**Hand-over after the visit to the regional hospital group, pathology department**

They need an enclosed vacuum tissue processor on the floor of the histology lab. It takes specimens in cassettes through fixative, alcohols, clearing solvent and molten paraffin overnight, unattended. The group buys by open tender, so every figure below will be checked at acceptance. With similar tenders we expect 200 machines a year.

- **Load:** one basket of 100 standard cassettes (about 40 x 28 x 6 mm), 1.5 kg.
- **Fluids:** at least eleven reagents, cleaning solvents included, and three waxes melting at up to 58 °C. Wax must not set anywhere on its way.
- **Process:** infiltration at 60 kPa below ambient, draining at up to 35 kPa above it. The vessel must be safe at 45 kPa, and nobody may be able to release a pressurised lid.
- **Space:** a bay 750 mm wide and 850 mm deep, under a shelf at 1,500 mm that must clear anything opened. It is rolled out for cleaning.
- **Floor:** 220 kg at most, filled.
- **Handling:** staff load specimens and wax standing, through openings no higher than 1,200 mm. A full reagent container weighs 5 kg at most. They want to read reagent levels with the cabinet shut, and to drain used wax at the front without dismantling anything.
- **Safety:** the contents of one spilled reagent container stay inside the machine. Vapours are treated before they reach the room. IEC 61010-1 applies.
- **Supply:** 230 V, 1,400 W, on the hospital's own leads for an IEC 60320 C14 inlet.

The last tender closed near €20,000 a machine. To bid below that we need a factory cost of about €8,000. Processes and suppliers are open.

**Design reasoning**

**Fitting sixteen fluids into a 750 mm bay**

The containers set the layout. The basket needs about 3 L of liquid to cover it, so each reagent container must hold a little more. I settle on 3.5 L: full of fixative it weighs about 4 kg, inside the 5 kg limit. Sixteen selector stations suit the job: thirteen reagents and three waxes. A fourteenth bottle collects condensate.

Fourteen bottles 74 mm wide, at a pitch of 79, would need 1,106 mm in one row. Two rows of seven need 553 mm and fit a cabinet 625 wide. Specimens and wax are loaded standing, so the retort and the wax oven go on top, side by side, with their openings near 1,050 mm. Valves and pump sit behind and between. Switchgear and controls go in a console above the solvents, with a fan that blows inward.

A frame of 30 x 20 x 2 steel tube carries everything. Self-supporting panels would save tube, but then no panel could come off for service. A row of seven full bottles weighs about 28 kg, so shelf and floor are rated for 300 N each.

**Choosing a fluid without sixteen valves**

One solenoid valve per fluid is simple to control, but it means sixteen solvent-proof valves, three of them heated. The €8,000 aim rules that out. I use one rotary selector and one main valve in series with it.

The 316 stator has sixteen 6 mm ports on a 45 mm radius. A PTFE disc with one port turns over it, and its 14 mm raised land shuts the others. Disc springs press with 1,550 N: 1,550 / (π × 90 × 14) = 0.39 MPa, against 0.045 MPa in the liquid. With a friction coefficient near 0.1 the drag is 1,550 × 0.1 × 0.045 = 7 N m; I design for 8.

A direct drive would need more than 8 N m and something to hold position. A sixteen-slot Geneva wheel on 80 mm centres does both. At mid-step the crank's lever is 15.6 mm and the wheel's 64.4, so the motor gives 8 × 15.6 / 64.4 = 1.9 N m, within the 3 N m of a bought 24 V gearmotor. At 20 rpm a step takes 3 s. The crank's locking disc holds the wheel between moves, so no brake is needed.

**Keeping wax liquid**

The tanks are welded 304 boxes, 76 x 244 x 235, holding 4.1 L each, with a 200 W mat apiece. The selector's wax ports lie level with the tank outlets, so each tank's hose runs flat with one bend. The selector sits under a heated, lagged aluminium hood, and the main valve stands on a heating plate. Five heated hoses carry wax; a sixth keeps the vapour line open. The oven's liner encloses the drain cocks. Their levers and nozzles reach forward to a port behind a sliding shutter in the front band.

Heaters and pump add up: tanks 600 W, retort 360, stator 60, pump 60, hoses and small mats 200, and the 24 V supply 75. That is 1,355 W.

**The retort and its lid**

The shell is 168 x 2 pipe in 316, with a sloping floor. The third level sensor, at 980 mm, lies just above the basket's rim at 979. The bottom row's liquid has to rise about 0.82 m, which takes only 8 kPa of vacuum.

At 45 kPa the lid lifts with 0.045 × π/4 × 180² = 1,145 N; the hollow seal adds about 170. The hinge is 135 mm behind the centre and the clamp pads 226 mm from the hinge, so each of two clamps holds 1,315 × 135 / 226 / 2 = 393 N. On a 43 mm arm that is 17 N m, or 64 MPa in the post's 14 mm journal. Its M12 stud needs about 5.6 kN of preload to keep the whole face of its 18 mm shim pressed. Vacuum loads the 8 mm toughened window most: about 1.2 × 0.06 × 75² / 8² = 6.3 MPa.

A ring of screws would hold the lid more cheaply, but staff open it daily. The swinging dogs climb a 15° ramp on the lid's lugs and need only a light push. Sensors under both dogs and the lid lie in series. A dog leaves its sensor within 7°, about 5 mm of travel, on a lug that reaches 14 mm from its middle. That cuts the pump and opens the vent valve, which is open without current.

**Bottles that plug in**

Each bottle has a rear plug with two O-rings that slides into an acetal rail: liquid through the middle, vent air around it. A leaf spring draws it home. Screwed hoses would cost less in parts but put a technician's hands among solvents at every change. At 2,800 a year, a blow mould for the bottle and an injection mould for the plug pay.

The left outer bottle reaches 284 mm from the cabinet's centre. The bay's walls stop the doors at about 115°, and a bottle should come out from 100° on, so their hinge-side flange is 8.5 deep and clears it by about 2 mm. A 15 mm flange, as on the other edges, would foul it.

**Making 200 a year**

Sheet parts are laser cut and folded, which needs no press tools. Pans that must hold liquid get welded corners. Outside panels are powder-coated DC01; trays under solvents are 304; the retort vessel and the selector's wetted metal parts are 316. The bowed fascia is vacuum formed with 3° of draft, and door trims are routed. Turned and milled parts are mostly in the retort, clamps and selector. Pump, valves, cocks, touch panel, hinges and casters are bought.

Mains leads drop through a slot on the left of the deck and signal leads through one on the right. Reagent hoses run up behind the bottles; heated ones are laid to a 70 mm radius.

Assembly starts with the frame on its casters. The bottle bay slides in from the front; then come the shelf, the pump, the partition with its valves, and the selector. The deck is built aside with retort and oven and lowered on. Wax hoses are coupled through a split hatch in the oven's back. Bottles, front, doors, lids and console follow. For service the rear covers and side panels come off, and the tanks lift out from above once the front band, nozzles, levers, hoses, leads and the nuts under the deck are off and the oven top's sealant is cut.

**Check against the tender**

The model below doesn't yet have the lid's lock, the impregnated filter filling and the controller's program called for here, which hold up its release.

- **Bay:** met. With the casters swung outward, brake pedals included, it takes about 708 x 744 mm of the 750 x 850. The oven lid reaches 1,327 mm as it swings open, under the shelf's 1,500.
- **Loading height:** met, both openings lie at about 1,050 mm, against 1,200. The hand on the basket's knob rises to about 1,220 mm as the basket clears the rim.
- **Filled mass:** met on estimate: 125 kg dry plus about 50 of liquids, against 220. Three casters of 80 kg would still carry it. To be weighed.
- **Basket:** met. It holds about 2.2 L; 100 cassettes fill 0.7. Payload 1.5 kg.
- **Fluids:** met, thirteen reagents and three waxes.
- **Container weight:** met, about 4 kg.
- **Vacuum and draining pressure:** to be tested with the bought pump. A relief valve opens at 45 kPa. The vessel is strong enough for that: its weakest part, the 2 mm floor, would even as a flat, loosely held plate see only 1.24 × 0.045 × 82² / 2² = 94 MPa, or 125 under vacuum. The posts see 64. Both steels yield at 155 or more at 100 °C, and toughened glass bears about 120 against the window's 6.3.
- **Pressurised lid:** missed. There is no mechanical lock, so nothing stops a quick hand from swinging both clamps before the retort has vented. Once a dog leaves the lug's 6 mm flat, pressure helps to push it down the ramp. The venting time is to be measured. Each clamp needs a spring-set bolt that a solenoid draws only while a pressure switch on the retort itself reads ambient, and the pump may start only once both bolts are sensed home. Still to be worked out are the bolts' place, their strength against a pull on the lever, and a way to free them with a tool in a power cut.
- **Wax liquid throughout:** to be tested, above all at hose ends and fittings.
- **Reading levels:** met. Doors of equal width would meet before the middle pair of bottles, which would show only at a slant. So they meet 29.5 mm further right, before a gap: the 86 mm between the windows leaves (2 × 74 + 5 - 86) / 2 = 33.5 mm of each neighbour in view. The left door is 323.5 wide, the right one 264.5.
- **Wax drained at the front:** met, all three levers and nozzles are reached through the port, of which the shutter, slid aside, leaves 224 x 67 mm clear.
- **Spill:** met by volume; the drawer under the floor holds 4.1 L against 3.5. The path is to be tested. From the shelf's bare front edge a leak would drip only 1 mm behind the floor's sill, and splash over it. A rubber lip 3 mm high closes that edge; it's soft, so that bottles slide over it, as they have only 5 mm free under the carbon filters. Six 12 mm holes behind the bottles let the leak down between the lower ones, more than 330 mm behind the floor's sill.
- **Vapours:** two carbon filters, to be tested. Plain carbon holds little formaldehyde, so the bottles' filter must first get an impregnated filling.
- **Supply:** the C14 inlet is as asked, but 1,400 W isn't shown to be kept. The nominal 1,355 W leaves 45, which the 24 V supply's losses and the heaters' tolerance can use up. The controller must keep one tank's 200 W mat off while the retort heats.
- **Overnight, unattended:** not shown. The controller's program, with its answer to a fault or power cut, isn't in the model yet and has to be tried over full runs.
- **IEC 61010-1:** not met while the lid has no lock; to be tested once it does.
- **Factory cost:** not costed. Priced parts and assembly hours must be set against the €8,000 before the bid. The single selector, folded sheet, painted outer panels and bought units serve it.

The front casters have pedal brakes, as a sloping floor would otherwise need chocks; the pedals clear the bay's walls by about 20 mm. Stopping is done on the screen. The inlet's own switch is at the back, out of reach in the bay, so a two-pole mains switch sits on the console's front, right of the screen, where neither open lid hides it.

design.py (build123d, millimetres) builds the pieces and their assembly, and ends with product, the parts list, where each made piece names the folder of its shop programs. Its other words: bodies: what moves as one, the first standing still; joins: how the copies of a body hold; joints: a tree, each at 0 in the pose drawn; stops: copies that meet at the end of a range; loops: pins that close a linkage; followers: pushed along until they touch; cables: drawn only; order: each copy with the way it comes from, and how far; show: about six seconds of the product at work; along: threaded on before the wire is fixed; pushed: stays until it is moved on; bends: pressed aside as the other moves; carries: the load of its use; yearly: how many are made in a year; spec: the ratings, loads, sizes and flows of such a product; drives: what moves each axis; tools: tool points with their payload. Part 1 of 6:

FILE: design.py
"""Enclosed vacuum tissue processor. x to the right, y to the rear from the cabinet's front, z up from the floor."""
from functools import cache
from math import acos, asin, atan2, cos, degrees, hypot, radians, sin, sqrt, tan
from typing import NamedTuple

from build123d import *


UP, DOWN, LEFT, RIGHT, FRONT, BACK = (0, 0, 1), (0, 0, -1), (-1, 0, 0), (1, 0, 0), (0, -1, 0), (0, 1, 0)
SIDES = (-1, 1)
ON_BASE = (Align.CENTER, Align.CENTER, Align.MIN)


class Thread(NamedTuple):
    d: float
    pitch: float
    drill: float
    clear: float


M3, M4, M5 = Thread(3, 0.5, 2.5, 3.4), Thread(4, 0.7, 3.3, 4.5), Thread(5, 0.8, 4.2, 5.5)
M8, M10, M12 = Thread(8, 1.25, 6.8, 9), Thread(10, 1.5, 8.5, 11), Thread(12, 1.75, 10.2, 13.5)
M8_FINE = Thread(8, 1, 7, 9)
G18, G14 = Thread(9.73, 0.907, 8.8, 18), Thread(13.16, 1.337, 11.8, 26)  # ISO 228 G1/8 and G1/4; the clearance passes a fitting
CLINCH_HOLE = {4: 5.4, 5: 6.4}
RIVET_NUT_D, RIVET_NUT_L, RIVET_NUT_THREAD = 7, 10, 6  # M5, with a flush head

# Cabinet
WIDTH, DEPTH = 625, 650
HALF = WIDTH / 2
BASE_Z, DECK_Z, RIM = 135, 1035, 15
SHEET, BEND, DECK_BEND = 1.5, 1.5, 3
FOLD = SHEET + BEND
JAMB = 13  # front edge of a side panel
PANEL_Z = (BASE_Z - SHEET, DECK_Z - RIM - 1)
SKIN_Y = DEPTH - SHEET  # the rear covers lie on this plane

# Welded frame of 30 x 20 x 2 tube
TUBE_W, TUBE_H, TUBE_WALL, TUBE_R = 30, 20, 2, 3
POST_X = HALF - SHEET - TUBE_H / 2
INNER_X = POST_X - TUBE_H / 2
FRONT_Y, INNER_Y, REAR_Y = 32, 434, SKIN_Y - TUBE_W / 2
BEARER_Y, FLOOR_BEARER_Y = 378, 215
SIDE_Y, SIDE_RAIL_L, POST_L = (FRONT_Y + REAR_Y) / 2, REAR_Y - FRONT_Y - TUBE_W, 889
POST_MITRE = 30  # the posts' heads slope off outward and lead the deck's rim in, with 3 mm of room a side
BAND_Z = 690
BASE_RAIL_Z, MID_RAIL_Z, TOP_RAIL_Z = BASE_Z + TUBE_H / 2, BAND_Z + SHEET + TUBE_H / 2, DECK_Z - SHEET - TUBE_H / 2
RAIL_NEAR, RAIL_FAR, RAIL_FACE_X, RAIL_UNDER_X = 90, 250, (-220, -60, 60, 220), (-190, 0, 190)
RAIL_X = (-RAIL_FAR, -RAIL_NEAR, RAIL_NEAR, RAIL_FAR)
PANEL_SCREW_Y, PANEL_DROP = (-220, 0, 220), 6  # a side panel is screwed on below; at the top it drops off three studs of the deck
LEDGE = (40, 20, 3)
TRAY_X, TRAY_Y, LIP = INNER_X - 1, (17, 647), 13
FLOOR_Z, SHELF_Z, PARTITION_Z = BASE_Z + TUBE_H + SHEET, 411.5, MID_RAIL_Z + TUBE_H / 2 + SHEET  # top faces
BULKHEAD_Y, SHELF_Y = 417, 22
SHELF_SCREW_X, SHELF_SCREW_UP = (-120, 0, 220), 12
RIB_W, RIB_H, RIB_L, RIB_Y = 25, 12, 536, 150  # under the shelf
SHELF_SILL, SHELF_DRAIN_Y = (6, 3, 1), 360  # the soft lip's width, height and wall; the drain holes lie behind the bottles
BULKHEAD_GAP, BULKHEAD_FOOT, ANGLE_LEG, ANGLE_X, ANGLE_Z = 4, 28, 30, (-240, -80, 80, 240), 674  # a slotted angle bridges the gap under the rail

# Leaks run through the partition and the floor tray into a drawer that holds a whole bottle
SILL, DRAIN_D, DRAINS = (4, 3), 12, [(75 * k, y) for k in range(-3, 4) for y in (75, 370)] + [(75 * k, 535) for k in range(-3, 1)]
DRIP_TRAY, DRIP_Y, RUNNER, RUNNER_X = (475, 600, 16), 347, (20, 10, 1.5), 240
SHIELD, SHIELD_X = (155, 116, 160), 45

# Casters
CASTER_X, CASTER_PAD, WHEEL_D, WHEEL_W, TRAIL = 275, (66, TUBE_W, 12), 80, 28, 24
CASTER_Z = BASE_Z - CASTER_PAD[2]
CASTERS = {"front left": (-CASTER_X, FRONT_Y, 25), "front right": (CASTER_X, FRONT_Y, -75), "rear left": (-CASTER_X, REAR_Y, -70), "rear right": (CASTER_X, REAR_Y, -110)}

# Doors
DOOR_W, DOOR_H, DOOR_T, DOOR_X, DOOR_Z = 294, 550, 15, 149, 412
MEETING_X = 29.5  # the doors meet before a gap between bottles, so the left one is this much wider than DOOR_W and the right one narrower
DOOR_HEEL = 8.5  # the flange at the hinges lets the outer bottles past the open door
WINDOW, BEZEL, BEZEL_T, BEZEL_EDGE = (212, 476), (254, 524), 6, 3
PANE, GLASS_ROOM, BEDDING = (224, 488, 4), 1.25, 0.5  # the pane is bedded in silicone
STRIP_L, STRIP_T, STUD_X, STUD_Z = 200, 6.5, 70, 252  # glazing strips
HINGE_X, HINGE_Y, HINGE_Z, HINGE_H, LEAF_T = 297.5, -3.5, 208, 40, 3
JAMB_CORNER = (HALF - FOLD - HINGE_X, FOLD - HINGE_Y)  # from the pin; the open hinge leaf lands on it
DOOR_SWING = round(180 + degrees(atan2(JAMB_CORNER[1], JAMB_CORNER[0]) - asin((FOLD + HINGE_Y + LEAF_T) / hypot(*JAMB_CORNER))), 1)
LEAF_STUD_X, LEAF_STUD_Z, FOOT_SCREW_X, FOOT_SCREW_Z = 286, 10, 304, 26
HANDLE_L, HANDLE_H, HANDLE_T, HANDLE_X = 118, 24, 8, 11
HANDLE_HOLE = (HANDLE_L - HANDLE_T) / 2

# Front: band, wax drain shutter and bowed fascia
FRONT_X = HALF - JAMB - 1
PORT_X, PORT_Z = (-272, -20), (712, 779)
TRACK, TRACK_L, TRACK_X = (6, 8, 1.5), 510, -30
SHUTTER_L, SHUTTER_T, KNOB_D, KNOB_H = 268, 2, 20, 18
SHUTTER_H = PORT_Z[1] - PORT_Z[0] + 2 * (TRACK[1] - TRACK[2]) - 1.5
SHUTTER_AT = (PORT_X[0] + KNOB_D / 2, 3.5, PORT_Z[0] - TRACK[1] + TRACK[2] + SHUTTER_H / 2)  # the knob's foot
SHUTTER_TRAVEL = PORT_X[1] - PORT_X[0] - KNOB_D
FASCIA_Z, FASCIA_H, FASCIA_END, FASCIA_BOW, FASCIA_WALL, FASCIA_EDGE, FASCIA_DRAFT = 909.5, 219, 6, 24, 2.5, 4.5, 3
FASCIA_GAP = 0.3
FASCIA_R = (FRONT_X**2 + FASCIA_BOW**2) / (2 * FASCIA_BOW)
BLOCK_W, BLOCK_X, BLOCK_Z = 25, 170, 70
BLOCK_SLANT = degrees(asin(BLOCK_X / (FASCIA_R - FASCIA_WALL)))
BLOCK_L = round(sqrt((FASCIA_R - FASCIA_WALL) ** 2 - BLOCK_X**2) - FASCIA_R + FASCIA_END + FASCIA_BOW + FASCIA_GAP - 0.1, 1)

# Bottles, 3.5 litres each
BOTTLE_W, BOTTLE_L, SHOULDER, HUMP, BOTTLE_WALL, BOTTLE_EDGE, BOTTLE_Y = 74, 300, 200, 236, 2.2, 10, 42
WAIST_W, WAIST_Z, WAIST_L, BOTTLE_BLEND = 54, (34, 132), 55, 2
SEAM_W, SEAM_H = 0.8, 0.3  # the mould's seam, up the front and over the shoulder
BEAD_Y, BEAD_Z, BEAD_R, BEAD_DEEP = (120, 180, 240), (35, 160), 14.5, 4  # stiffen the flanks
CARRY_AT, CARRY, CARRY_EDGE = (160, 202), (96, 28), 6  # a hand hole over the centre of gravity, so the full bottle hangs level
FILL_D, FILL_PITCH, FILL_RIDGE, FILL_Y, FILL_TOP = 45, 4, 1.35, 38, 224  # DIN 168 GL 45: core 42.3, in a cap of 45.4 and 42.7
SPOUT_D, SPOUT_Z, SPOUT_L = 32, 208, 23  # DIN 168 GL 32: core 29.3
NUT_D, NUT_SKIRT, NUT_TOP, NUT_APERTURE, PLUG_GASKET, PLUG_GASKET_SET = 39, 13, 6, 24.5, 1.5, 1.2  # an open-top cap screws the plug onto its gasket
PEG_D, PEG_Z, PEG_L, PLUG_CAP = 24, 150, 16, (23.5, 28, 34)  # parks the cap that shuts the plug for carrying: bore, diameter, length
CAP_D, CAP_PLAY, CAP_H, CAP_WALL, CAP_LINER, LINER_SQUEEZE = 53, 0.4, 23, 2.5, 1, 0.4
CAP_BORE = FILL_D + CAP_PLAY
LANE_PITCH, LANE_MID = 79, -10
LANES = [LANE_MID + LANE_PITCH * k for k in range(-3, 4)]
TIERS = (FLOOR_Z, SHELF_Z)
GUIDE, GUIDE_Y = (3, 10, 300), 200
SOCKET_RAIL_L, SOCKET_RAIL_T, SOCKET_RAIL_Z = 534, 46, (-18, 26)
SOCKET_BORES = ((24, 22), (12, 38))  # diameter and depth: vent seal, liquid seal
GALLERY_Y, GALLERY_Z, VENT_X = 18, 14.5, LANES[0] + LANE_PITCH / 2
SOCKET_SCREW_X, SOCKET_SCREW_Z = [LANE_MID + LANE_PITCH * k for k in (-2.5, 0.5, 2.5)], -8
PLUG_D, PLUG_SKIRT, PLUG_FLANGE, PLUG_SHOULDER, PLUG_L, PLUG_BORE, PLUG_STEP = 29.2, 4, 3.5, 21, 42, 6, 10
PLUG_Y, PLUG_SEALS = BOTTLE_Y + BOTTLE_L + SPOUT_L, ((21, 2, 17), (9.5, 1.5, 38))  # O-rings: bore, cord, place along the plug
CATCH_W, CATCH_T, CATCH_BEND, CATCH_SCREW_Y = 24, 0.8, 3.2, 32  # a leaf spring on the rail clicks in behind each plug's nut and draws the bottle home
CATCH_SLOPE, CATCH_RAMP, CATCH_FLARE, CATCH_PRESS = 45, 15.5, 6.3, 0.2

# Console
CONSOLE_Y, CONSOLE_H, LEAN = 410, 275, 25
SLOPE = Plane((0, 0, 0), x_dir=RIGHT, z_dir=(0, -cos(radians(LEAN)), sin(radians(LEAN))))
SCREEN_AT, SCREEN_BEZEL, SCREEN_GLASS, SCREEN_BODY = (-134.5, 162), (256, 212, 5), (198, 150), (242, 198, 36)
SWITCH_AT, SWITCH_HOLE, SWITCH_L = (30, 200), (22, 30), 30  # the mains switch, between the two open lids
VESA = [(x * 37.5, y * 37.5) for x in SIDES for y in SIDES]  # VESA 75
YOKE_DRAW = 0.8  # the yoke's web stands clear of the panel until its screws spring it down
YOKE_LEG = SCREEN_BODY[2] + YOKE_DRAW
CONSOLE_FOOT = [(side * 300, y) for side in SIDES for y in (500, 610)]
CONSOLE_BACK_HOLES = [(side * 300, z) for side in SIDES for z in (35, 240)] + [(0, 263)]
FAN_AT, FAN_HOLES, INLET_AT, INLET_HOLE_Z = (150, 180), [(x * 35.75, y * 35.75) for x in SIDES for y in SIDES], (-235, 105), 34

# Electrics in the console
CHASSIS_X, CHASSIS_Y, CHASSIS_T = (-200, 270), (495, 645), 5
CHASSIS_Z, EAR = DECK_Z + CHASSIS_T, 3.5
TERMINAL_AT, TERMINAL_EAR, TERMINAL_Y = (-180, 566), 62, [516.5 + 9 * k for k in range(12)]
RELAYS, RELAY_EAR = [(x, y) for y in (530, 592) for x in (-141, -93, -45)], 23.8
RELAY_WAYS = (2, 1, 0, 3, 4, 9)  # the strip's way for each relay's load: three tanks, retort, selector, pump
SUPPLY_AT, SUPPLY_EAR = (32, 562), 55
EARTH_AT, TAG_T, LOCK_WASHER_T = (-140, 630), 1.5, 0.5
BACK_EARTH, DECK_EARTH, WING_EARTH = (-180, DEPTH, DECK_Z + INLET_AT[1]), (-265, 610), (-HALF, 560, DECK_Z + 60)  # studs, each on a patch that is masked from the paint
BOND_Z, PANEL_EARTH_Y, COVER_EARTH_X, CLIP_Z = sum(PANEL_Z) / 2, 590, -250, (400, 290)  # the earth of frame, side panels and rear cover; the pump lead's clips
BOARD, BOARD_AT, BOARD_LIFT = (170, 120, 1.6), (180, 563), 10
BOARD_HOLES = [(x * 80, y * 55) for x in SIDES for y in SIDES] + [(5, y * 42) for y in SIDES]
BOARD_TOP = CHASSIS_Z + BOARD_LIFT + BOARD[2]
SOCKETS = {  # plug sockets on the board: place and number of pins
    "wax 1": (-70, -52, 2), "wax 2": (-61, -52, 2), "wax 3": (-52, -52, 2), "retort probe": (-43, -52, 2), "encoder": (-28.5, -52, 6),
    "level 1": (-12.5, -52, 3), "level 2": (-1, -52, 3), "level 3": (10.5, -52, 3), "level 4": (22, -52, 3), "valve probe": (32.5, -52, 2),
    "pressure": (43, -52, 3), "trap": (53.5, -52, 2), "lid": (64, -52, 3), "left clamp": (-77, -30, 3), "right clamp": (-77, -18, 3),
    "motor": (77, -34, 2), "main valve": (77, -22, 2), "air valve 1": (77, -10, 2), "air valve 2": (77, 2, 2), "air valve 3": (77, 14, 2), "fan": (77, 26, 2),
    **{f"relay {k}": (10 + 9 * k, 52, 2) for k in range(1, len(RELAYS) + 1)}, "screen": (-20, 52, 4), "supply": (-62, 52, 2)}
MAINS_SLOT, SIGNAL_SLOT = (-232, 556, 110, 18), (180, 470, 172, 26)  # centre, length, width
MAINS_D, TWO_CORE_D, WIRE_D, TANK_LEADS = 5.5, 4.5, 3, (-3, 4)
LOAD_SOCKETS = ("motor", "main valve", "air valve 1", "air valve 2", "air valve 3")
MAINS_PASSES = {way: (0, TERMINAL_Y[way] - MAINS_SLOT[1], WIRE_D if way in (6, 7, 8) else MAINS_D) for way in range(10)}  # each cable's place in its grommet, and its diameter
SIGNAL_PASSES = {**{name: (BOARD_AT[0] + x - SIGNAL_SLOT[0], 4, WIRE_D) for name, (x, y, _) in SOCKETS.items() if y == -52}, **{name: (72 - 7 * k, -4, TWO_CORE_D) for k, name in enumerate(LOAD_SOCKETS)},
                 "left clamp": (-72, -4, WIRE_D), "right clamp": (-56, -4, WIRE_D)}

# Wax oven
OVEN_X, OVEN_Y, OVEN_W, OVEN_L, OVEN_H = -151, 192, 278, 344, 13
OVEN_Z = DECK_Z + OVEN_H
TANK_W, TANK_L, TANK_H, TANK_Y = 76, 244, 235, 204
TANKS = [OVEN_X + 82 * k for k in (-1, 0, 1)]
TANK_Z, TANK_PORTS = OVEN_Z - SHEET - TANK_H, (-90, 105)  # the tap's boss and the outlet's
LINER_W, LINER_L, LINER_Y, LINER_Z, LINER_LIP, WOOL = 268, 276, 206, 718, 19, 8  # the liner takes in the taps and the outlet elbows
LINER_H = DECK_Z - SHEET - LINER_Z
OVEN_STUDS, LINER_STUDS = ([(OVEN_X + x * reach, LINER_Y + y * 148.5) for x in SIDES for y in SIDES] for reach in (110, 40))  # the liner hangs on its own, so the tanks lift out alone
LEAD_Z, LEAD_HOLE = 956, 20
OVEN_HEATER, OVEN_LEAD_Z = (230, 220), 750  # its lead leaves by the right wall, clear of tanks and hatch
HOSE_D, HOSE_BEND, HOSE_ROOM = 22, 70, 26  # heated hose DN 6: tube, heating cable, earth braid and lagging
HATCH_OPENING, HATCH, HATCH_STUD_X = (228, 84), (256, 52), 121  # two halves close round the hoses
OPENING, COAMING_H = (LINER_W - 2 * WOOL, LINER_L - 2 * WOOL), 10
OVEN_VENT, VENT_PIPE, VENT_HOSE_D = (-70, OVEN_STUDS[0][1]), (8, 1, 33), 10  # the pipe's diameter, wall and length
TAP_W, TAP_PLUG_Z, TAP_OUT_Z, TAP_SQUARE, TAP_REACH, NOZZLE_L = 22, -35, -56, 23.5, 97, 68  # from the tank's boss, and forward from the tap's axis
NOZZLE_X, TAP_BLADE = -28, (28, 8, 16)  # the nozzle stands aside and behind, so a hand at the lever is clear of the wax
OVEN_LID_Z, OVEN_LID_H, PIVOT_X, PIVOT_Z, PIVOT_D, PIVOT_LUG_T = 1065, 13, -281, 1058, 6, 6
PIVOT_ROD_D, PIVOT_L, OVEN_SWING = PIVOT_D - 0.1, OVEN_L - 2 * SHEET, 96
STAY_ARM, STAY_DROP, STAY_L, STAY_W, STAY_T, STAY_RAIL_T = 90, 1, 125, 10, 4, 3  # a link from the lid's rear flange slides in a slotted rail, whose end stops the open lid
STAY_PIN_D, STAY_PIN_L, STAY_SLOT, STAY_Z = 5, 4, 5.3, PIVOT_Z - STAY_DROP
STAY_Y = OVEN_Y + OVEN_L / 2 + 0.2 - STAY_PIN_L - STAY_T  # the link's front face
OVEN_HANDLE_AT, PAD_T = (-35, 200), 12
SKIN, SKIN_AT, SKIN_T, LID_GASKET = (252, 294), (0, -2), 0.5, (6, 3.3, 1, 2)  # the gasket's width, its height as the lip lies (4 free), its foot, and the lip's width at the root
WASTE_TRAY, WASTE_AT = (190, 36, 10), (-176, 39)
GUARD, GUARD_AT = (268, 46, 87), (sum(PORT_X) / 2, 43)

# Retort
RETORT_X, RETORT_Y = 165, 180
PLATE_W, PLATE_Y, PLATE_T = 274, (20, 350), 5
PLATE_Z = DECK_Z + PLATE_T
PLATE_SCREWS = [(x, y) for x in (RAIL_NEAR, RAIL_FAR) for y in (FRONT_Y, 338)]
SHELL_D, SHELL_WALL, SHELL_Z, SHELL_SEAT = 168, 2, 850, 168.8  # the flange's seat also takes DN 150 pipe at its full 168.3
FLANGE_D, FLANGE_H, SPIGOT_D, FLANGE_STOCK = 198, 6.5, 180, 0.4  # the flange's face is ground flat after welding
SHELL_H, BORE_R = PLATE_Z - SHELL_Z, SHELL_D / 2 - SHELL_WALL  # the pipe ends against a shoulder in the flange
SEAL_BORE, SEAL_CORD, SEAL_HOLLOW, SEAL_GROOVE = 167.5, 5, 3, (168, 181.2, 3.5)  # the hollow O-ring is stretched into its groove; the shut lid squeezes it 20%, with 170 N
DISH_H, DISH_FLAT, DISH_SLOPE, DISH_CORNER = 16, 15, 5, 6
DISH_Z = SHELL_Z - DISH_H  # inside of the floor
BOSS_D, BOSS_H, BOSS_SPIGOT = 22, 12, 17
LEVEL_PORTS, AIR_PORT, PROBE_PORT = [(90, 930 + 25 * k) for k in range(4)], (45, 1020), (90, 895)  # angle, height; the third level covers the basket, and the fourth stops an overfill
WALL_PORTS = [*LEVEL_PORTS, AIR_PORT, PROBE_PORT]
BAND_HEATER, BAND_T, BAND_BOX, BOSS_ROOM = (853, 70, 90), 3.5, (22, 24, 26), 13  # lower edge, height, angle of its terminal box; the band lies under the lowest level
WALL_MAT, WALL_MAT_GAP, MAT_LEADS = (925, 100), 18, (72, (813, 940))  # a mat with its own thermostat warms the wall that may be dry; angle and heights of the two mats' leads
BAND_BOX_Z = BAND_HEATER[0] + 3 + BAND_BOX[2] / 2
JACKET_R, JACKET_Z, JACKET_SEAM = SHELL_D / 2 + BAND_T + 0.05, (782, 1030), 270
JACKET_SLOTS = [(PROBE_PORT[0], 17, BAND_HEATER[0], JACKET_Z[1]), (AIR_PORT[0], 16, AIR_PORT[1] - BOSS_ROOM, JACKET_Z[1]),  # middle and width in degrees, lower and upper edge
                (90, 17, JACKET_Z[0], 815), *[(MAT_LEADS[0], 5, z - 4, z + 4) for z in MAT_LEADS[1]]]
BASKET_D, BASKET_H, BASKET_T, BASKET_FLOOR, STEM_D, STEM_L = 150, 140, 1, 5, 9, 130
BASKET_Z = DISH_Z + (BASKET_D / 2 - DISH_FLAT) * tan(radians(DISH_SLOPE))
STRAINER_D, STRAINER_H, STRAINER_WALL, STRAINER_HOLE, STRAINER_BORE, STRAINER_THREAD = 30, 6, 1.2, 2.5, 8, (2, 6.5)  # it screws into the drain's boss
GRIP_D, GRIP_H, GRIP_NECK = 40, 45, 16
LID_D, LID_Z, LID_T, SIGHT_D, RETAINER_T = 200, 1047, 13, 142, 3
GLASS_D, GLASS_T, GASKET_T, GASKET_SET, GASKET_BORE = 160, 8, 2, 1.65, 150  # a gasket of 60 Shore A lies on each face of the glass
GLASS_SEAT, GLASS_CORD = GLASS_T + 2 * GASKET_SET, 1.5
RETAINER_PCD = 182
LUG_ANGLE, LUG_W, LUG_L, LUG_T, LUG_FLAT, LUG_RAMP = 38, 28, 25, 9, 6, 15
LID_HINGE_Y, LID_HINGE_Z, LID_PIN_D, TONGUE_W, KNUCKLE_W, LID_SWING = RETORT_Y + 135, LID_Z + LID_T / 2, 8, 24, 48, 100
LID_STOP = LID_T / 2 * (1 - cos(radians(LID_SWING))) / sin(radians(LID_SWING))
CLAMP_X, CLAMP_Y, CLAMP_ANGLE = 108, 65, 34  # x from the retort's axis, y from the cabinet's front; the levers point this far behind the line of the posts
DOG_PAD_H, DOG_PAD_FLAT, DOG_PAD_STEM, DOG_TAIL, DOG_TAIL_R = 2, 4, 5, 17, 4  # a bronze cone under the dog's tip, and a tail that stops it open
DOG_Z, DOG_T, DOG_L, DOG_TIP, HUB_D, HUB_H, HUB_SPIGOT = LID_Z + LUG_T + DOG_PAD_H, 8, 43, 6, 26, 36.5, 20
JOURNAL_D, BUSH_D, BUSH_FLANGE, BUSH_FLANGE_D, COLLAR_D, CLAMP_WASHER = 14, 17, 1.5, 23, 22, (8.4, 24, 2)
BUSH_PRESS, BUSH_PLAY = 0.05, 0.08  # on the diameter; pressing a bush in closes its bore by 0.04
JOURNAL_TOP = DOG_Z + HUB_H + BUSH_FLANGE + 0.1
POST_SHIM = (12, 18, 0.5)  # chosen at assembly, from 0.1 to 0.9 thick, to set each dog's height
POST_Z = PLATE_Z + POST_SHIM[2]
DOG_SENSOR_R, DOG_SENSOR_ANGLE = 25, 14  # under the shut dog's rear edge, which leaves it in the first 7 degrees
LEVER_D, LEVER_REACH, LEVER_Z, LEVER_IN = 8, 82, 30.5, 4
STOP_D, STOP_R, STOP_SPIGOT = 10, 23, 8
STOP_ANGLE = degrees(asin((HUB_D + STOP_D) / 2 / STOP_R) - asin((HUB_D / 2 - DOG_TIP) / DOG_L))
CLAMP_SWING = round(180 - STOP_ANGLE - degrees(acos((STOP_R**2 + DOG_TAIL**2 - (STOP_D / 2 + DOG_TAIL_R) ** 2) / (2 * STOP_R * DOG_TAIL))), 1)

# Selector valve and its Geneva drive
SELECTOR_Y, STATIONS, PORT_R, PORT_D = (INNER_Y + REAR_Y) / 2, 16, 45, 6
STEP = 360 / STATIONS
WAX_PORTS = [STEP * k for k in (9, 10, 11)]
UPPER_PORTS, LOWER_PORTS = [STEP * k for k in (7, 8, 12, 13, 14, 15, 0)], [STEP * k for k in (6, 5, 4, 3, 2, 1)]
PILLAR_D, PILLAR_L, MOTOR_PILLAR_L, BED_T = 12, 51.5, 72, 5  # the wax ports lie level with the tanks' outlets
BED_Z = PARTITION_Z + PILLAR_L
STATOR_D, STATOR_H, STATOR_SCREW_R, DISC_T, DISC_BORE, ROTOR_D, ROTOR_H = 140, 24, 62, 5, 56, 116, 18
STATOR_Z = BED_Z + BED_T
DISC_Z = STATOR_Z + STATOR_H
ROTOR_Z = DISC_Z + DISC_T
GENEVA_Z, GENEVA_T, CENTRES, GENEVA_PIN, LOCK_R = ROTOR_Z + ROTOR_H, 6, 80, 6, 8
CRANK_R, GENEVA_R = CENTRES * sin(radians(STEP / 2)), CENTRES * cos(radians(STEP / 2))
ROTOR_BOSS, ROTOR_NECK, ROTOR_SCREW_R, DOWEL_R, SPACER_R = (26, 10), (30, 14), 35, 34, 24
PORT_SEAL, PORT_GROOVE = (9, 2), (8.8, 14.2, 1.55)
LAND_W, LAND_H, GRINDING = 14, 0.5, 0.1  # the disc's raised land; what is left on the steel faces to grind
SPINDLE_D, SPINDLE_BUSH_D, SPINDLE_BUSH_L, SPRING_H, THRUST_H, SPACER_L = 12, 16, 14, 1.2, 9, 35
THRUST_Z = STATOR_Z - 4 * SPRING_H - THRUST_H
CRANK_Z, CRANK_LOCK_H, CRANK_WEB, CRANK_H, MOTOR_SHAFT_D = GENEVA_Z + 0.5, 6.5, 6, 23.5, 8
MOTOR_PILLARS, PILLAR_SPIGOT, MOTOR_PILOT = [(-83, -55), (-83, 55), (-123, 0)], 6, 25  # reamed seats and two dowels fix the Geneva's centres
BED_DOWEL_HOLES = (4.3, 4.02)  # the dowel nearer the crank places the stator; the far one only keeps it from turning
MOTOR_Z, MOTOR_L, MOTOR_PCD = STATOR_Z + MOTOR_PILLAR_L + BED_T, 118, 35
BED_PILLARS = [(side * RAIL_NEAR, y - SELECTOR_Y) for side in SIDES for y in (INNER_Y, REAR_Y)]
BED_X, BED_Y, BED_EARTH = (-165, 106), 111, (-130, 101)

# A heated, lagged hood keeps rotor and union above the wax's melting point
HOOD_X, HOOD_Y, HOOD_H, HOOD_LIP, HOOD_HEATER = (-143, 84), 83.5, 102, (48, 22), (11, 122, 144)  # the mat's place, width and length
HOOD_LIP_Y = 48
HOOD_SCREWS = [(x + side * 12, -side * HOOD_LIP_Y) for side, x in zip(SIDES, HOOD_X)]
HOOD_NOTCHES, SIDE_NOTCH, NOTCH_H, HOOD_LEADS_AT = ((-36, 30), (-87, 42)), (-61, 30), 25, (60, 16)  # place and width, where the hoses pass aslant
HOOD_PASSES = [(-4, 0, MAINS_D), (4, 0, MAINS_D), (0, 6.5, WIRE_D)]  # stator's mat, hood's mat, probe
STATOR_MAT = (260, 291)  # where the mat starts and how far it runs, in degrees: all round but for the wax ports

# Main valve and air system
VALVE_AT, VALVE_BODY, VALVE_SCREW_AT = (RETORT_X, 365), (36, 50, 34), (12, 12)
VALVE_STAND_H, VALVE_HEATER_T = 64, 8  # the valve is screwed down on a heating plate and an insulating stand, in line with the retort's drain
TRAP_AT, TRAP_D, TRAP_H, TRAP_SCREW_X = (260, 278), 50, 150, 15
MANIFOLD_AT, MANIFOLD, AIR_GALLERY_X = (200, 525), (56, 110, 25), 14
AIR_VALVE_Y, AIR_VALVE_SCREW_X, MANIFOLD_SCREW_Y, EXHAUST_Y, GAUGE_Y, INTAKE_Y = (-36, -10, 16), 23, (-36, 46), 32, 39, 3
PUMP_AT, MOUNT_H, PUMP_FOOT, PUMP_AXIS, PUMP_TOP = (245, MANIFOLD_AT[1] + 3), 15, 4, 52, 150
PUMP_FEET = [(x, side * 45) for x in (-120, 15) for side in SIDES]
FILTER_D, FILTER_L, FILTER_STUB, FILTER_X, FILTER_Y, FILTER_OFF = 50, 150, 14, (140, -90), 85, 34  # under the partition, just behind the doors
CLIPS, VENT_HOSE_AT = [(x + side * 45, FILTER_Y) for x in FILTER_X for side in SIDES], (33, FILTER_Y)
FITTING_L, ELBOW = 18, (18, 24)  # a straight fitting's length; an elbow's height and reach
PUMP_LEAD_AT, FRAME_LEAD_AT = ((MAINS_SLOT[0], TERMINAL_Y[way]) for way in (9, 6))
HOSE_BOX, HOSE_BOX_AT, HOSE_BOX_WALL, HOSE_BOX_SCREW_X, HOSE_BOX_LIFT = (120, 80, 55), (55, 305), 2.5, 45, 16
GLANDS, GLAND_L = [(22 * k, z) for z in (15, 39) for k in range(-2, 3)], 22  # M12, on the box's rear face
HOSE_TERMINALS, HOSE_TERMINAL_BACK = (104, 20, 45), 8  # the terminals face the glands, so far before the box's middle
PARTITION_EARTH = (-200, 530)


def polar(r, angle, centre=(0, 0)):
    return centre[0] + r * cos(radians(angle)), centre[1] + r * sin(radians(angle))


def ring_of(r, count, start=0):
    return [polar(r, start + 360 * k / count) for k in range(count)]


def shifted(spots, by):
    return [(x + by[0], y + by[1]) for x, y in spots]


def against(way):
    return tuple(-v for v in way)


CLAMPS = {side: (RETORT_X + side * CLAMP_X, CLAMP_Y, 90 + side * (90 - CLAMP_ANGLE)) for side in SIDES}  # post and the way its dog points
STOPS = [polar(STOP_R, angle - side * STOP_ANGLE, (x, y)) for side, (x, y, angle) in CLAMPS.items()]
LID_SENSOR_AT = polar((LID_D + LUG_L) / 2, LUG_ANGLE - 90, (RETORT_X, RETORT_Y))
DOG_SENSORS = [polar(DOG_SENSOR_R, angle - side * DOG_SENSOR_ANGLE, (x, y)) for side, (x, y, angle) in CLAMPS.items()]
SENSORS = [LID_SENSOR_AT, *DOG_SENSORS]
STATOR_SCREWS, ROTOR_SCREWS, MOTOR_SCREWS = ring_of(STATOR_SCREW_R, 4, 2.5 * STEP), ring_of(ROTOR_SCREW_R, 4, 45), ring_of(MOTOR_PCD / 2, 4, 45)
RETAINER_SCREWS, DOWELS, BED_DOWELS, SPACERS = ring_of(RETAINER_PCD / 2, 6), ring_of(DOWEL_R, 4, 3 * STEP), ring_of(STATOR_SCREW_R, 2, STEP / 2), ring_of(SPACER_R, 2, 90)
PORTS = ring_of(PORT_R, STATIONS)
CHASSIS_SCREWS = ([(TERMINAL_AT[0], TERMINAL_AT[1] + side * TERMINAL_EAR) for side in SIDES] + [(x, y + side * RELAY_EAR) for x, y in RELAYS for side in SIDES]
                  + [(SUPPLY_AT[0], SUPPLY_AT[1] + side * SUPPLY_EAR) for side in SIDES])


# ---------------------------------------------------------------- features that many pieces share
class Drilled(NamedTuple):
    """A drilled hole: its mouth, its way in, and its depth at full diameter; it may be tapped, reamed or countersunk."""
    at: tuple
    way: tuple
    d: float
    depth: float
    thread: Thread = None
    thread_depth: float = 0
    reamed: bool = False
    sink: float = 0


def tapped(spots, way, thread, length, depth=None):
    return [Drilled(spot, way, thread.drill, depth or length + 3 * thread.pitch, thread, length) for spot in spots]


def bored(spots, way, d, depth, **more):
    return [Drilled(spot, way, d, depth, **more) for spot in spots]


def drill(holes):
    for hole in holes:
        r, point = hole.d / 2, hole.d / 2 * tan(radians(31))
        mouth = [(0, 0), (r, 0)]
        if hole.thread:
            mouth = [(0, 0), (hole.thread.d / 2, 0), (hole.thread.d / 2, hole.thread_depth), (r, hole.thread_depth)]
        elif hole.sink:
            mouth = [(0, 0), (hole.sink / 2, 0), (r, hole.sink / 2 - r)]
        tool = revolve(outline([*mouth, (r, hole.depth), (0, hole.depth + point)], Plane.XZ), Axis.Z, mode=Mode.PRIVATE)
        add(Plane(hole.at, z_dir=hole.way).location * tool, mode=Mode.SUBTRACT)


def outline(corners, plane=Plane.XY):
    """A sketch through corners; a third number breaks that corner by a chamfer or, if negative, by a radius."""
    with BuildSketch(plane) as sketch:
        Polygon(*[corner[:2] for corner in corners], align=None)
        for u, v, size in (corner for corner in corners if len(corner) == 3):
            vertex = sketch.vertices().sort_by_distance((u, v, 0))[0]
            chamfer(vertex, size) if size > 0 else fillet(vertex, -size)
    return sketch.sketch


def circles(spots, d, plane=Plane.XY):
    with BuildSketch(plane) as sketch:
        with Locations(*spots):
            Circle(d / 2)
    return sketch.sketch


def windows(spots, w, h, r=0, plane=Plane.XY):
    """Rectangles with corners of radius r; slots if r is half the narrow side."""
    with BuildSketch(plane) as sketch:
        with Locations(*spots):
            if 2 * r == min(w, h):
                SlotOverall(max(w, h), min(w, h), rotation=0 if w > h else 90)
            else:
                RectangleRounded(w, h, r) if r else Rectangle(w, h)
    return sketch.sketch


def pierce(sketch, reach=SHEET):
    extrude(sketch, amount=reach, both=True, mode=Mode.SUBTRACT)


def flange(root, out, up, width, leg, angle=90, t=SHEET, r=BEND, wider=0):
    """Folds a flange on the edge of a flat. root: the middle of that edge on the inside face; out: the way the flat runs; up: the side it folds to; leg: outside length."""
    plane = Plane(root, x_dir=out, z_dir=Vector(out).cross(Vector(up)))
    inner, outer, straight = polar(r, angle - 90, (0, r)), polar(r + t, angle - 90, (0, r)), leg - (r + t) * tan(radians(angle / 2))
    with BuildSketch(plane) as bend:
        with BuildLine():
            RadiusArc((0, 0), inner, -r)
            Line(inner, outer)
            RadiusArc(outer, (0, -t), r + t)
            Line((0, -t), (0, 0))
        make_face()
    extrude(bend.sketch, amount=width / 2, both=True)
    extrude(outline([inner, outer, polar(straight, angle, outer), polar(straight, angle, inner)], plane), amount=width / 2 + wider, both=True)


def tab(edge, out, up, width, leg):
    """Folds up part of an edge between two reliefs. edge: the tab's middle on the outside face, at the outside size."""
    plane = Plane(edge, x_dir=out, z_dir=up)
    pierce(windows([(0, 0)], 2 * FOLD, width + 2, plane=plane))
    pierce(windows([(0, side * (width / 2 + 1)) for side in SIDES], 2 * FOLD + 4, 2, 1, plane))
    flange(Vector(edge) - Vector(out) * FOLD + Vector(up) * SHEET, out, up, width, leg)


def pan(plane, us, vs, legs, t=SHEET, r=BEND):
    """A flat on plane between the outside sizes us and vs, with flanges at (u0, u1, v0, v1): 0 none, + toward the plane's normal, - away from it."""
    u0, u1, v0, v1 = (size + (r + t) * way * bool(leg) for size, way, leg in zip((*us, *vs), (1, -1, 1, -1), legs))
    extrude(outline([(u0, v0), (u1, v0), (u1, v1), (u0, v1)], plane), amount=t)
    u, v = (u0 + u1) / 2, (v0 + v1) / 2
    edges = (((u0, v), -plane.x_dir, v1 - v0), ((u1, v), plane.x_dir, v1 - v0), ((u, v0), -plane.y_dir, u1 - u0), ((u, v1), plane.y_dir, u1 - u0))
    for k, ((middle, out, width), leg) in enumerate(zip(edges, legs)):
        if leg:
            closed = all(other * leg > 0 for other in (legs[2:] if k < 2 else legs[:2]))
            flange(plane.from_local_coords((*middle, t * (leg > 0))), out, plane.z_dir * (1 if leg > 0 else -1), width, abs(leg), t=t, r=r, wider=(r - 0.25) * closed)


def tube_section(w, h, plane):
    with BuildSketch(plane) as section:
        RectangleRounded(w, h, TUBE_R)
        RectangleRounded(w - 2 * TUBE_WALL, h - 2 * TUBE_WALL, TUBE_R - TUBE_WALL, mode=Mode.SUBTRACT)
    return section.sketch


# ---------------------------------------------------------------- frame
def nut_holes(spots, way):
    return bored(spots, way, RIVET_NUT_D, TUBE_WALL + 1)


FRONT_POST_HOLES = [hole for way in (BACK, FRONT) for hole in nut_holes(
    [(FOOT_SCREW_X - POST_X, -way[1] * TUBE_W / 2, DOOR_Z - BASE_Z + side * HINGE_Z + end * FOOT_SCREW_Z) for side in SIDES for end in SIDES], way)]
REAR_POST_HOLES = tapped([(-TUBE_H / 2, 0, BOND_Z - BASE_Z)], RIGHT, M4, TUBE_WALL + 2)  # the frame's earth
CROSS_RAIL_HOLES = (nut_holes([(x, 0, TUBE_H / 2) for x in RAIL_X], DOWN) + nut_holes([(x, 0, -TUBE_H / 2) for x in RAIL_UNDER_X], UP)
                    + nut_holes([(x, TUBE_W / 2, 0) for x in RAIL_FACE_X], FRONT))
BASE_RAIL_HOLES = CROSS_RAIL_HOLES + bored([(side * CASTER_X, 0, -TUBE_H / 2) for side in SIDES], UP, M12.clear, 4)
SIDE_RAIL_HOLES = nut_holes([(0, y, TUBE_W / 2) for y in PANEL_SCREW_Y], DOWN)
CASTER_PAD_HOLES = tapped([(0, 0, CASTER_PAD[2])], DOWN, M12, CASTER_PAD[2] + 4, CASTER_PAD[2] + 7)


def make_post(holes):
    with BuildPart() as post:
        extrude(tube_section(TUBE_H, TUBE_W, Plane.XY), amount=POST_L + TUBE_H)
        split(bisect_by=Plane((0, 0, POST_L), z_dir=(sin(radians(POST_MITRE)), 0, cos(radians(POST_MITRE)))), keep=Keep.BOTTOM)
        drill(holes)
    return post.part


def make_front_post():
    return make_post(FRONT_POST_HOLES)


def make_rear_post():
    return make_post(REAR_POST_HOLES)


def make_bearer(holes=()):
    with BuildPart() as rail:
        extrude(tube_section(TUBE_W, TUBE_H, Plane.YZ), amount=INNER_X, both=True)
        drill(holes)
    return rail.part


def make_cross_rail():
    return make_bearer(CROSS_RAIL_HOLES)


def make_base_rail():
    return make_bearer(BASE_RAIL_HOLES)


def make_side_rail():
    with BuildPart() as rail:
        extrude(tube_section(TUBE_H, TUBE_W, Plane.XZ), amount=SIDE_RAIL_L / 2, both=True)
        drill(SIDE_RAIL_HOLES)
    return rail.part


def make_ledge():
    wide, deep, wall = LEDGE
    with BuildPart() as ledge:
        extrude(outline([(0, 0), (wide, 0), (wide, wall), (wall, wall), (wall, deep), (0, deep)]), amount=SIDE_RAIL_L / 2, both=True)
    return ledge.part


def make_channel(section, length):
    wide, leg, wall = section
    with BuildPart() as channel:
        extrude(windows([(0, leg / 2)], wide, leg, plane=Plane.YZ), amount=length / 2, both=True)
        pierce(windows([(0, leg / 2 + wall)], wide - 2 * wall, leg, plane=Plane.YZ), length)
    return channel.part


def make_drip_runner():
    return make_channel(RUNNER, DRIP_TRAY[1])


def make_caster_pad():
    with BuildPart() as pad:
        Box(*CASTER_PAD, align=ON_BASE)
        drill(CASTER_PAD_HOLES)
    return pad.part


# ---------------------------------------------------------------- panels and trays
PANEL_STUDS = [(side * POST_X, SIDE_Y + y) for side in SIDES for y in PANEL_SCREW_Y]


def make_side_panel():
    """The right-hand panel about the middle of its front edge; turned over, it is the left one."""
    half = (PANEL_Z[1] - PANEL_Z[0]) / 2
    with BuildPart() as panel:
        pan(Plane((0, 0, 0), x_dir=UP, z_dir=LEFT), (-half, half), (0, DEPTH), (0, 0, JAMB, HALF - INNER_X - 0.5))
        for side in SIDES:
            tab((0, SIDE_Y, side * half), (0, 0, side), LEFT, SIDE_RAIL_L - 26, 19.5)
            pierce(windows([(POST_X - HALF, SIDE_Y + y) for y in PANEL_SCREW_Y], M5.clear, 8, M5.clear / 2, Plane.XY.offset(side * half)))
        pierce(circles([(PANEL_EARTH_Y, 0)], M4.d, Plane.YZ))
    return panel.part


def make_deck():
    """About the middle of its front edge, top face at z = 0."""
    with BuildPart() as deck:
        pan(Plane.XY.offset(-SHEET), (-HALF, HALF), (0, DEPTH), (-RIM, -RIM, -RIM, 0), r=DECK_BEND)
        pierce(windows([(OVEN_X, LINER_Y)], *OPENING, 5))
        pierce(circles([OVEN_VENT], VENT_PIPE[0] + 1))
        pierce(circles([(RETORT_X, RETORT_Y)], 206))
        pierce(circles([clamp[:2] for clamp in CLAMPS.values()], M12.clear))
        pierce(circles(SENSORS, 17))
        pierce(circles(OVEN_STUDS, M4.clear))
        pierce(circles(PANEL_STUDS, M5.d))
        pierce(circles([DECK_EARTH, *LINER_STUDS], M4.d))
        pierce(circles([(x, REAR_Y) for x in RAIL_X] + [spot for spot in PLATE_SCREWS if spot[1] == FRONT_Y], M5.clear))
        pierce(circles([spot for spot in PLATE_SCREWS if spot[1] != FRONT_Y], CLINCH_HOLE[5]))
        pierce(circles(CONSOLE_FOOT, CLINCH_HOLE[4]))
        pierce(windows([MAINS_SLOT[:2]], MAINS_SLOT[3], MAINS_SLOT[2], MAINS_SLOT[3] / 2))
        pierce(windows([SIGNAL_SLOT[:2]], *SIGNAL_SLOT[2:], SIGNAL_SLOT[3] / 2))
    return deck.part


def make_rear_cover():
    """Upright, about the middle of its lower edge."""
    high = DECK_Z - SHEET - 0.5 - BASE_Z
    with BuildPart() as cover:
        extrude(windows([(0, high / 2)], 2 * INNER_X - 1, high, 2, Plane.XZ), amount=-SHEET)
        pierce(circles([(x, z - BASE_Z) for x in RAIL_FACE_X[::3] for z in (BASE_RAIL_Z, MID_RAIL_Z, TOP_RAIL_Z)], M5.clear, Plane.XZ))
        pierce(windows([(x, low + 12 * k) for x in (-150, 0, 150) for low in (70, 740) for k in range(6)], 100, 4, 2, Plane.XZ))
        pierce(circles([(COVER_EARTH_X, BOND_Z - BASE_Z)], M4.d, Plane.XZ))
    return cover.part


def make_floor_tray():
    """Top face at z = 0, under the cabinet's front edge."""
    with BuildPart() as tray:
        pan(Plane.XY.offset(-SHEET), (-TRAY_X, TRAY_X), TRAY_Y, (LIP, LIP, 0, LIP))
        pierce(circles([(x, INNER_Y) for x in RAIL_X] + [(x, REAR_Y) for x in RAIL_X[::3]], M5.clear))
        pierce(circles(shifted(PUMP_FEET, PUMP_AT), M5.clear))
        pierce(circles(DRAINS, DRAIN_D))
    return tray.part


SILL_L = 2 * (TRAY_X - FOLD)


def make_floor_sill():
    """Closes the floor tray's front."""
    with BuildPart() as sill:
        Box(SILL_L, *SILL, align=ON_BASE)
    return sill.part


def make_tray(w, l, h):
    """Its corners are welded tight."""
    with BuildPart() as tray:
        pan(Plane.XY, (-w / 2, w / 2), (-l / 2, l / 2), (h, h, h, h))
    return tray.part


def make_drip_tray():
    """Pulls out forward under the doors."""
    return make_tray(*DRIP_TRAY)


def make_pump_shield():
    """Roofs the pump's motor against drips from the selector."""
    w, l, h = SHIELD
    with BuildPart() as shield:
        pan(Plane.XY.offset(h - SHEET), (0, w), (-l / 2, l / 2), (-h, LIP, 0, 0))
    return shield.part


def make_shelf():
    back = Plane.XZ.offset(-BULKHEAD_Y)
    with BuildPart() as shelf:
        pan(Plane.XY.offset(-SHEET), (-TRAY_X, TRAY_X), (SHELF_Y, BULKHEAD_Y), (LIP, LIP, -10, 22))
        pierce(circles([(x, SHELF_SCREW_UP) for x in SHELF_SCREW_X], CLINCH_HOLE[4], back))
        pierce(circles([(x + LANE_PITCH / 2, SHELF_DRAIN_Y) for x in LANES[:-1]], DRAIN_D))
    return shelf.part


def make_shelf_sill():
    """A soft lip on the shelf's front edge, which bottles slide over; its ends are sealed to the shelf's flanges."""
    wide, high, wall = SHELF_SILL
    with BuildPart() as sill:
        extrude(outline([(0, 0), (wide, 0), (wide, wall), (wall, wall), (wall, high), (0, high)], Plane.YZ), amount=SILL_L / 2, both=True)
    return sill.part


def make_shelf_rib():
    with BuildPart() as rib:
        extrude(tube_section(RIB_W, RIB_H, Plane.YZ), amount=RIB_L / 2, both=True)
    return rib.part


def make_lane_guide():
    with BuildPart() as guide:
        Box(GUIDE[0], GUIDE[2], GUIDE[1], align=ON_BASE)
    return guide.part


BULKHEAD_HALF, ANGLE_TOP = TRAY_X - FOLD - 0.5, BAND_Z + SHEET


def make_bulkhead():
    """Upright, about the middle of its lower front edge."""
    half, high = BULKHEAD_HALF, ANGLE_TOP - BULKHEAD_GAP - FLOOR_Z
    sockets = [tier - FLOOR_Z + SPOUT_Z for tier in TIERS]
    with BuildPart() as bulkhead:
        pan(Plane.XZ.offset(-SHEET), (-half, half), (0, high), (0, 0, -BULKHEAD_FOOT, 0))
        pierce(circles([(x, z) for x in LANES for z in sockets] + [(VENT_X, z + GALLERY_Z) for z in sockets], G18.clear, Plane.XZ))
        pierce(circles([(x, z + SOCKET_SCREW_Z) for x in SOCKET_SCREW_X for z in sockets], M5.clear, Plane.XZ))
        pierce(circles([(x, SHELF_Z - FLOOR_Z + SHELF_SCREW_UP) for x in SHELF_SCREW_X], M4.clear, Plane.XZ))
        pierce(circles([(x, ANGLE_Z - FLOOR_Z) for x in ANGLE_X], CLINCH_HOLE[4], Plane.XZ))
        pierce(windows([(side * half, SHELF_Z - FLOOR_Z - 3) for side in SIDES], 36, 8, 2, Plane.XZ))  # clears the ledges
        pierce(circles([(x, INNER_Y - BULKHEAD_Y) for x in RAIL_X], M5.clear))
    return bulkhead.part


def make_bulkhead_angle():
    """About the middle of its upper front edge."""
    with BuildPart() as angle:
        pan(Plane.XZ.offset(-SHEET), (-BULKHEAD_HALF, BULKHEAD_HALF), (-ANGLE_LEG, 0), (0, 0, 0, SHEET - BULKHEAD_FOOT))
        pierce(windows([(x, ANGLE_Z - ANGLE_TOP) for x in ANGLE_X], M4.clear, 10, M4.clear / 2, Plane.XZ))
        pierce(windows([(x, INNER_Y - BULKHEAD_Y - SHEET) for x in RAIL_UNDER_X], M5.clear, 8, M5.clear / 2))
    return angle.part


PARTITION_SCREWS = [(x, y) for x in RAIL_X[::3] for y in (INNER_Y, REAR_Y)] + [(RAIL_NEAR, FRONT_Y)]
VALVE_HOLES = [VALVE_SCREW_AT, against(VALVE_SCREW_AT)]
VALVE_SCREWS = shifted(VALVE_HOLES, VALVE_AT)
TRAP_SCREWS = [(TRAP_AT[0] + side * TRAP_SCREW_X, TRAP_AT[1]) for side in SIDES]
HOSE_BOX_SCREWS = [(HOSE_BOX_AT[0] + side * HOSE_BOX_SCREW_X, HOSE_BOX_AT[1]) for side in SIDES]
MANIFOLD_SCREWS = [(0, y) for y in MANIFOLD_SCREW_Y]

MANIFOLD_FEEDS = [(0, AIR_VALVE_Y[1]), (0, AIR_VALVE_Y[2]), (-AIR_GALLERY_X, EXHAUST_Y)]  # pump suction, pump delivery, exhaust


def make_partition():
    """A pan with welded corners under the hot bay, top face at z = 0. What it catches runs off by the hoses' opening, toward the drip tray."""
    with BuildPart() as floor:
        pan(Plane.XY.offset(-SHEET), (-TRAY_X, TRAY_X), TRAY_Y, (LIP,) * 4)
        pierce(circles(PARTITION_SCREWS + shifted(BED_PILLARS, (0, SELECTOR_Y)) + VALVE_SCREWS + TRAP_SCREWS + HOSE_BOX_SCREWS + shifted(MANIFOLD_SCREWS, MANIFOLD_AT), M5.clear))
        pierce(circles(shifted(MANIFOLD_FEEDS, MANIFOLD_AT), G18.clear))
        pierce(circles([(0, SELECTOR_Y)], 2 * PORT_R + 30))
        pierce(circles([PUMP_LEAD_AT, FRAME_LEAD_AT, VENT_HOSE_AT], LEAD_HOLE))
        pierce(circles(CLIPS, CLINCH_HOLE[4]))
        pierce(circles([PARTITION_EARTH], M4.d))
    return floor.part


def make_waste_tray():
    """Catches the drips under the nozzles."""
    return make_tray(*WASTE_TRAY)


def make_tap_guard():
    """Keeps a hand at the taps out of the hot bay."""
    w, l, h = GUARD
    with BuildPart() as guard:
        pan(Plane.XY.offset(h - SHEET), (-w / 2, w / 2), (-l / 2, l / 2), (-h, -h, 0, 0))
    return guard.part


# ---------------------------------------------------------------- front
BLOCKS = [(x * BLOCK_X, FASCIA_Z + z * BLOCK_Z) for x in SIDES for z in SIDES]
BLOCK_HOLES = bored([(0, 0, 0)], UP, 3.3, 14)


def make_front_plate():
    """The band, which runs on up behind the fascia; about the middle of its lower edge. It is screwed on below; at the top it drops off two screw heads."""
    high = TOP_RAIL_Z - TUBE_H / 2 - BAND_Z
    with BuildPart() as plate:
        extrude(windows([(0, high / 2)], 2 * FRONT_X, high, plane=Plane.XZ), amount=-SHEET)
        for z, out, hole in ((0, DOWN, M5.clear), (high, UP, 9)):
            tab((0, 0, z), out, BACK, 2 * TRAY_X - 2, FRONT_Y + 10)
            pierce(windows([(x, FRONT_Y) for x in RAIL_UNDER_X[::2]], hole + 2, hole, hole / 2, Plane.XY.offset(z)))
        pierce(windows([(sum(PORT_X) / 2, sum(PORT_Z) / 2 - BAND_Z)], PORT_X[1] - PORT_X[0], PORT_Z[1] - PORT_Z[0], 1.5, Plane.XZ))
        pierce(circles(shifted(BLOCKS, (0, -BAND_Z)), M4.clear, Plane.XZ))
    return plate.part


def make_shutter_track():
    return make_channel(TRACK, TRACK_L)


def make_shutter():
    """About the knob's screw."""
    with BuildPart() as shutter:
        extrude(windows([(SHUTTER_L / 2 - KNOB_D + 2, 0)], SHUTTER_L, SHUTTER_H, 3, Plane.XZ), amount=-SHUTTER_T)
        pierce(circles([(0, 0)], M4.clear, Plane.XZ), SHUTTER_T)
    return shutter.part


KNOB_HOLES = tapped([(0, 0, 0)], UP, M4, 10)


def make_knob():
    with BuildPart() as knob:
        revolve(outline([(0, 0), (KNOB_D / 2, 0, 0.5), (KNOB_D / 2, KNOB_H, -3), (0, KNOB_H)], Plane.XZ), Axis.Z)
        drill(KNOB_HOLES)
    return knob.part


def fascia_form(inset=0, skirt=0):
    """The fascia's bulge toward +z, less inset all round, run on below its rim by skirt."""
    crown, slope = FASCIA_END + FASCIA_BOW - inset, tan(radians(FASCIA_DRAFT))
    with BuildPart() as form:
        foot = windows([(0, 0)], 2 * (FRONT_X - inset + skirt * slope), FASCIA_H - 2 * (inset - skirt * slope), FASCIA_EDGE + 1.5 - inset + skirt * slope, Plane.XY.offset(-skirt))
        extrude(foot, amount=crown + skirt + 1, taper=FASCIA_DRAFT)
        extrude(circles([(0, FASCIA_END + FASCIA_BOW - FASCIA_R)], 2 * (FASCIA_R - inset), Plane.XZ), amount=FASCIA_H, both=True, mode=Mode.INTERSECT)
        fillet(form.faces().sort_by(Axis.Z)[-1].edges(), FASCIA_EDGE - inset)
    return form.part


def make_fascia():
    with BuildPart() as fascia:
        add(fascia_form())
        add(fascia_form(FASCIA_WALL, 1), mode=Mode.SUBTRACT)
    return fascia.part


def make_fascia_block():
    rise = BLOCK_W / 2 * tan(radians(BLOCK_SLANT))
    with BuildPart() as block:
        extrude(outline([(-BLOCK_W / 2, 0), (BLOCK_W / 2, 0), (BLOCK_W / 2, BLOCK_L - rise), (-BLOCK_W / 2, BLOCK_L + rise)], Plane.XZ), amount=BLOCK_W / 2, both=True)
        drill(BLOCK_HOLES)
    return block.part


# ---------------------------------------------------------------- doors; door, bezel and pane about the middle of half the front, x toward the hinges, z toward the user
GLAZING_STUDS = [(x * STUD_X, y * STUD_Z) for x in SIDES for y in SIDES]
LEAF_STUDS = [(LEAF_STUD_X - DOOR_X, side * HINGE_Z + end * LEAF_STUD_Z) for side in SIDES for end in SIDES]
DOOR_HANDLE_SCREWS = [(HANDLE_X - DOOR_X, side * HANDLE_HOLE) for side in SIDES]
STRIP_HOLES = bored([(side * STUD_X, 0, STRIP_T) for side in SIDES], DOWN, M4.clear, STRIP_T + 1)
STRIP_SECTION = [(-7, 0), (STUD_Z - PANE[1] / 2 - GLASS_ROOM, 0), (STUD_Z - PANE[1] / 2 - GLASS_ROOM, PANE[2] + BEDDING), (13.5, PANE[2] + BEDDING), (13.5, STRIP_T), (-7, STRIP_T)]
HANDLE_HOLES = tapped([(side * HANDLE_HOLE, 0, 0) for side in SIDES], UP, M4, 8)


def make_door(more):
    """more: how far its free edge reaches past that of a door DOOR_W wide."""
    with BuildPart() as door:
        pan(Plane.XY.offset(-SHEET), (-DOOR_W / 2 - more, DOOR_W / 2), (-DOOR_H / 2, DOOR_H / 2), (-DOOR_T, -DOOR_HEEL, -DOOR_T, -DOOR_T))
        pierce(windows([(-more / 2, 0)], WINDOW[0] + more, WINDOW[1], 2))
        pierce(circles(GLAZING_STUDS, M4.d))
        pierce(circles(LEAF_STUDS + shifted(DOOR_HANDLE_SCREWS, (-more, 0)), M4.clear))
    return door.part


def make_left_door():
    return make_door(MEETING_X)


def make_right_door():
    return make_door(-MEETING_X)


def make_door_bezel(more):
    with BuildPart() as bezel:
        extrude(windows([(-more / 2, 0)], BEZEL[0] + more, BEZEL[1], 4), amount=BEZEL_T)
        pierce(windows([(-more / 2, 0)], WINDOW[0] + more, WINDOW[1], 3), BEZEL_T)
        fillet(bezel.faces().sort_by(Axis.Z)[-1].edges(), BEZEL_EDGE)
    return bezel.part


def make_left_door_bezel():
    return make_door_bezel(MEETING_X)


def make_right_door_bezel():
    return make_door_bezel(-MEETING_X)


def make_glazing_strip():
    with BuildPart() as strip:
        extrude(outline(STRIP_SECTION, Plane.YZ), amount=STRIP_L / 2, both=True)
        drill(STRIP_HOLES)
    return strip.part


def make_handle():
    end, inner, under = HANDLE_L / 2, HANDLE_L / 2 - HANDLE_T, HANDLE_H - HANDLE_T + 2
    with BuildPart() as handle:
        extrude(outline([(-end, 0), (-inner, 0), (-inner, under, -3), (inner, under, -3), (inner, 0), (end, 0), (end, HANDLE_H, -3), (-end, HANDLE_H, -3)], Plane.XZ), amount=HANDLE_T / 2, both=True)
        drill(HANDLE_HOLES)
    return handle.part


# ---------------------------------------------------------------- bottles and their sockets
def neck_thread(d, in_cap=False):
    """One and a half turns under a rim at z = 0; the cap's single turn bears on their underside."""
    flank, land, sunk, bore = tan(radians(30)), 0.35, FILL_RIDGE + 0.4, d + CAP_PLAY
    crest, root = (bore / 2 - FILL_RIDGE, bore / 2 + 0.4) if in_cap else (d / 2, d / 2 - sunk)
    z = -3 - 1.5 * FILL_PITCH - in_cap * (2 * land + (d / 2 - crest) * flank)
    section = outline([(root, z - land - sunk * flank), (crest, z - land), (crest, z + land), (root, z + land + sunk * flank)], Plane.XZ)
    with BuildLine() as helix:
        Helix(FILL_PITCH, (1 if in_cap else 1.5) * FILL_PITCH, crest, (0, 0, z))
    return sweep(section, helix.line, is_frenet=True, mode=Mode.PRIVATE).rotate(Axis.Z, 90)
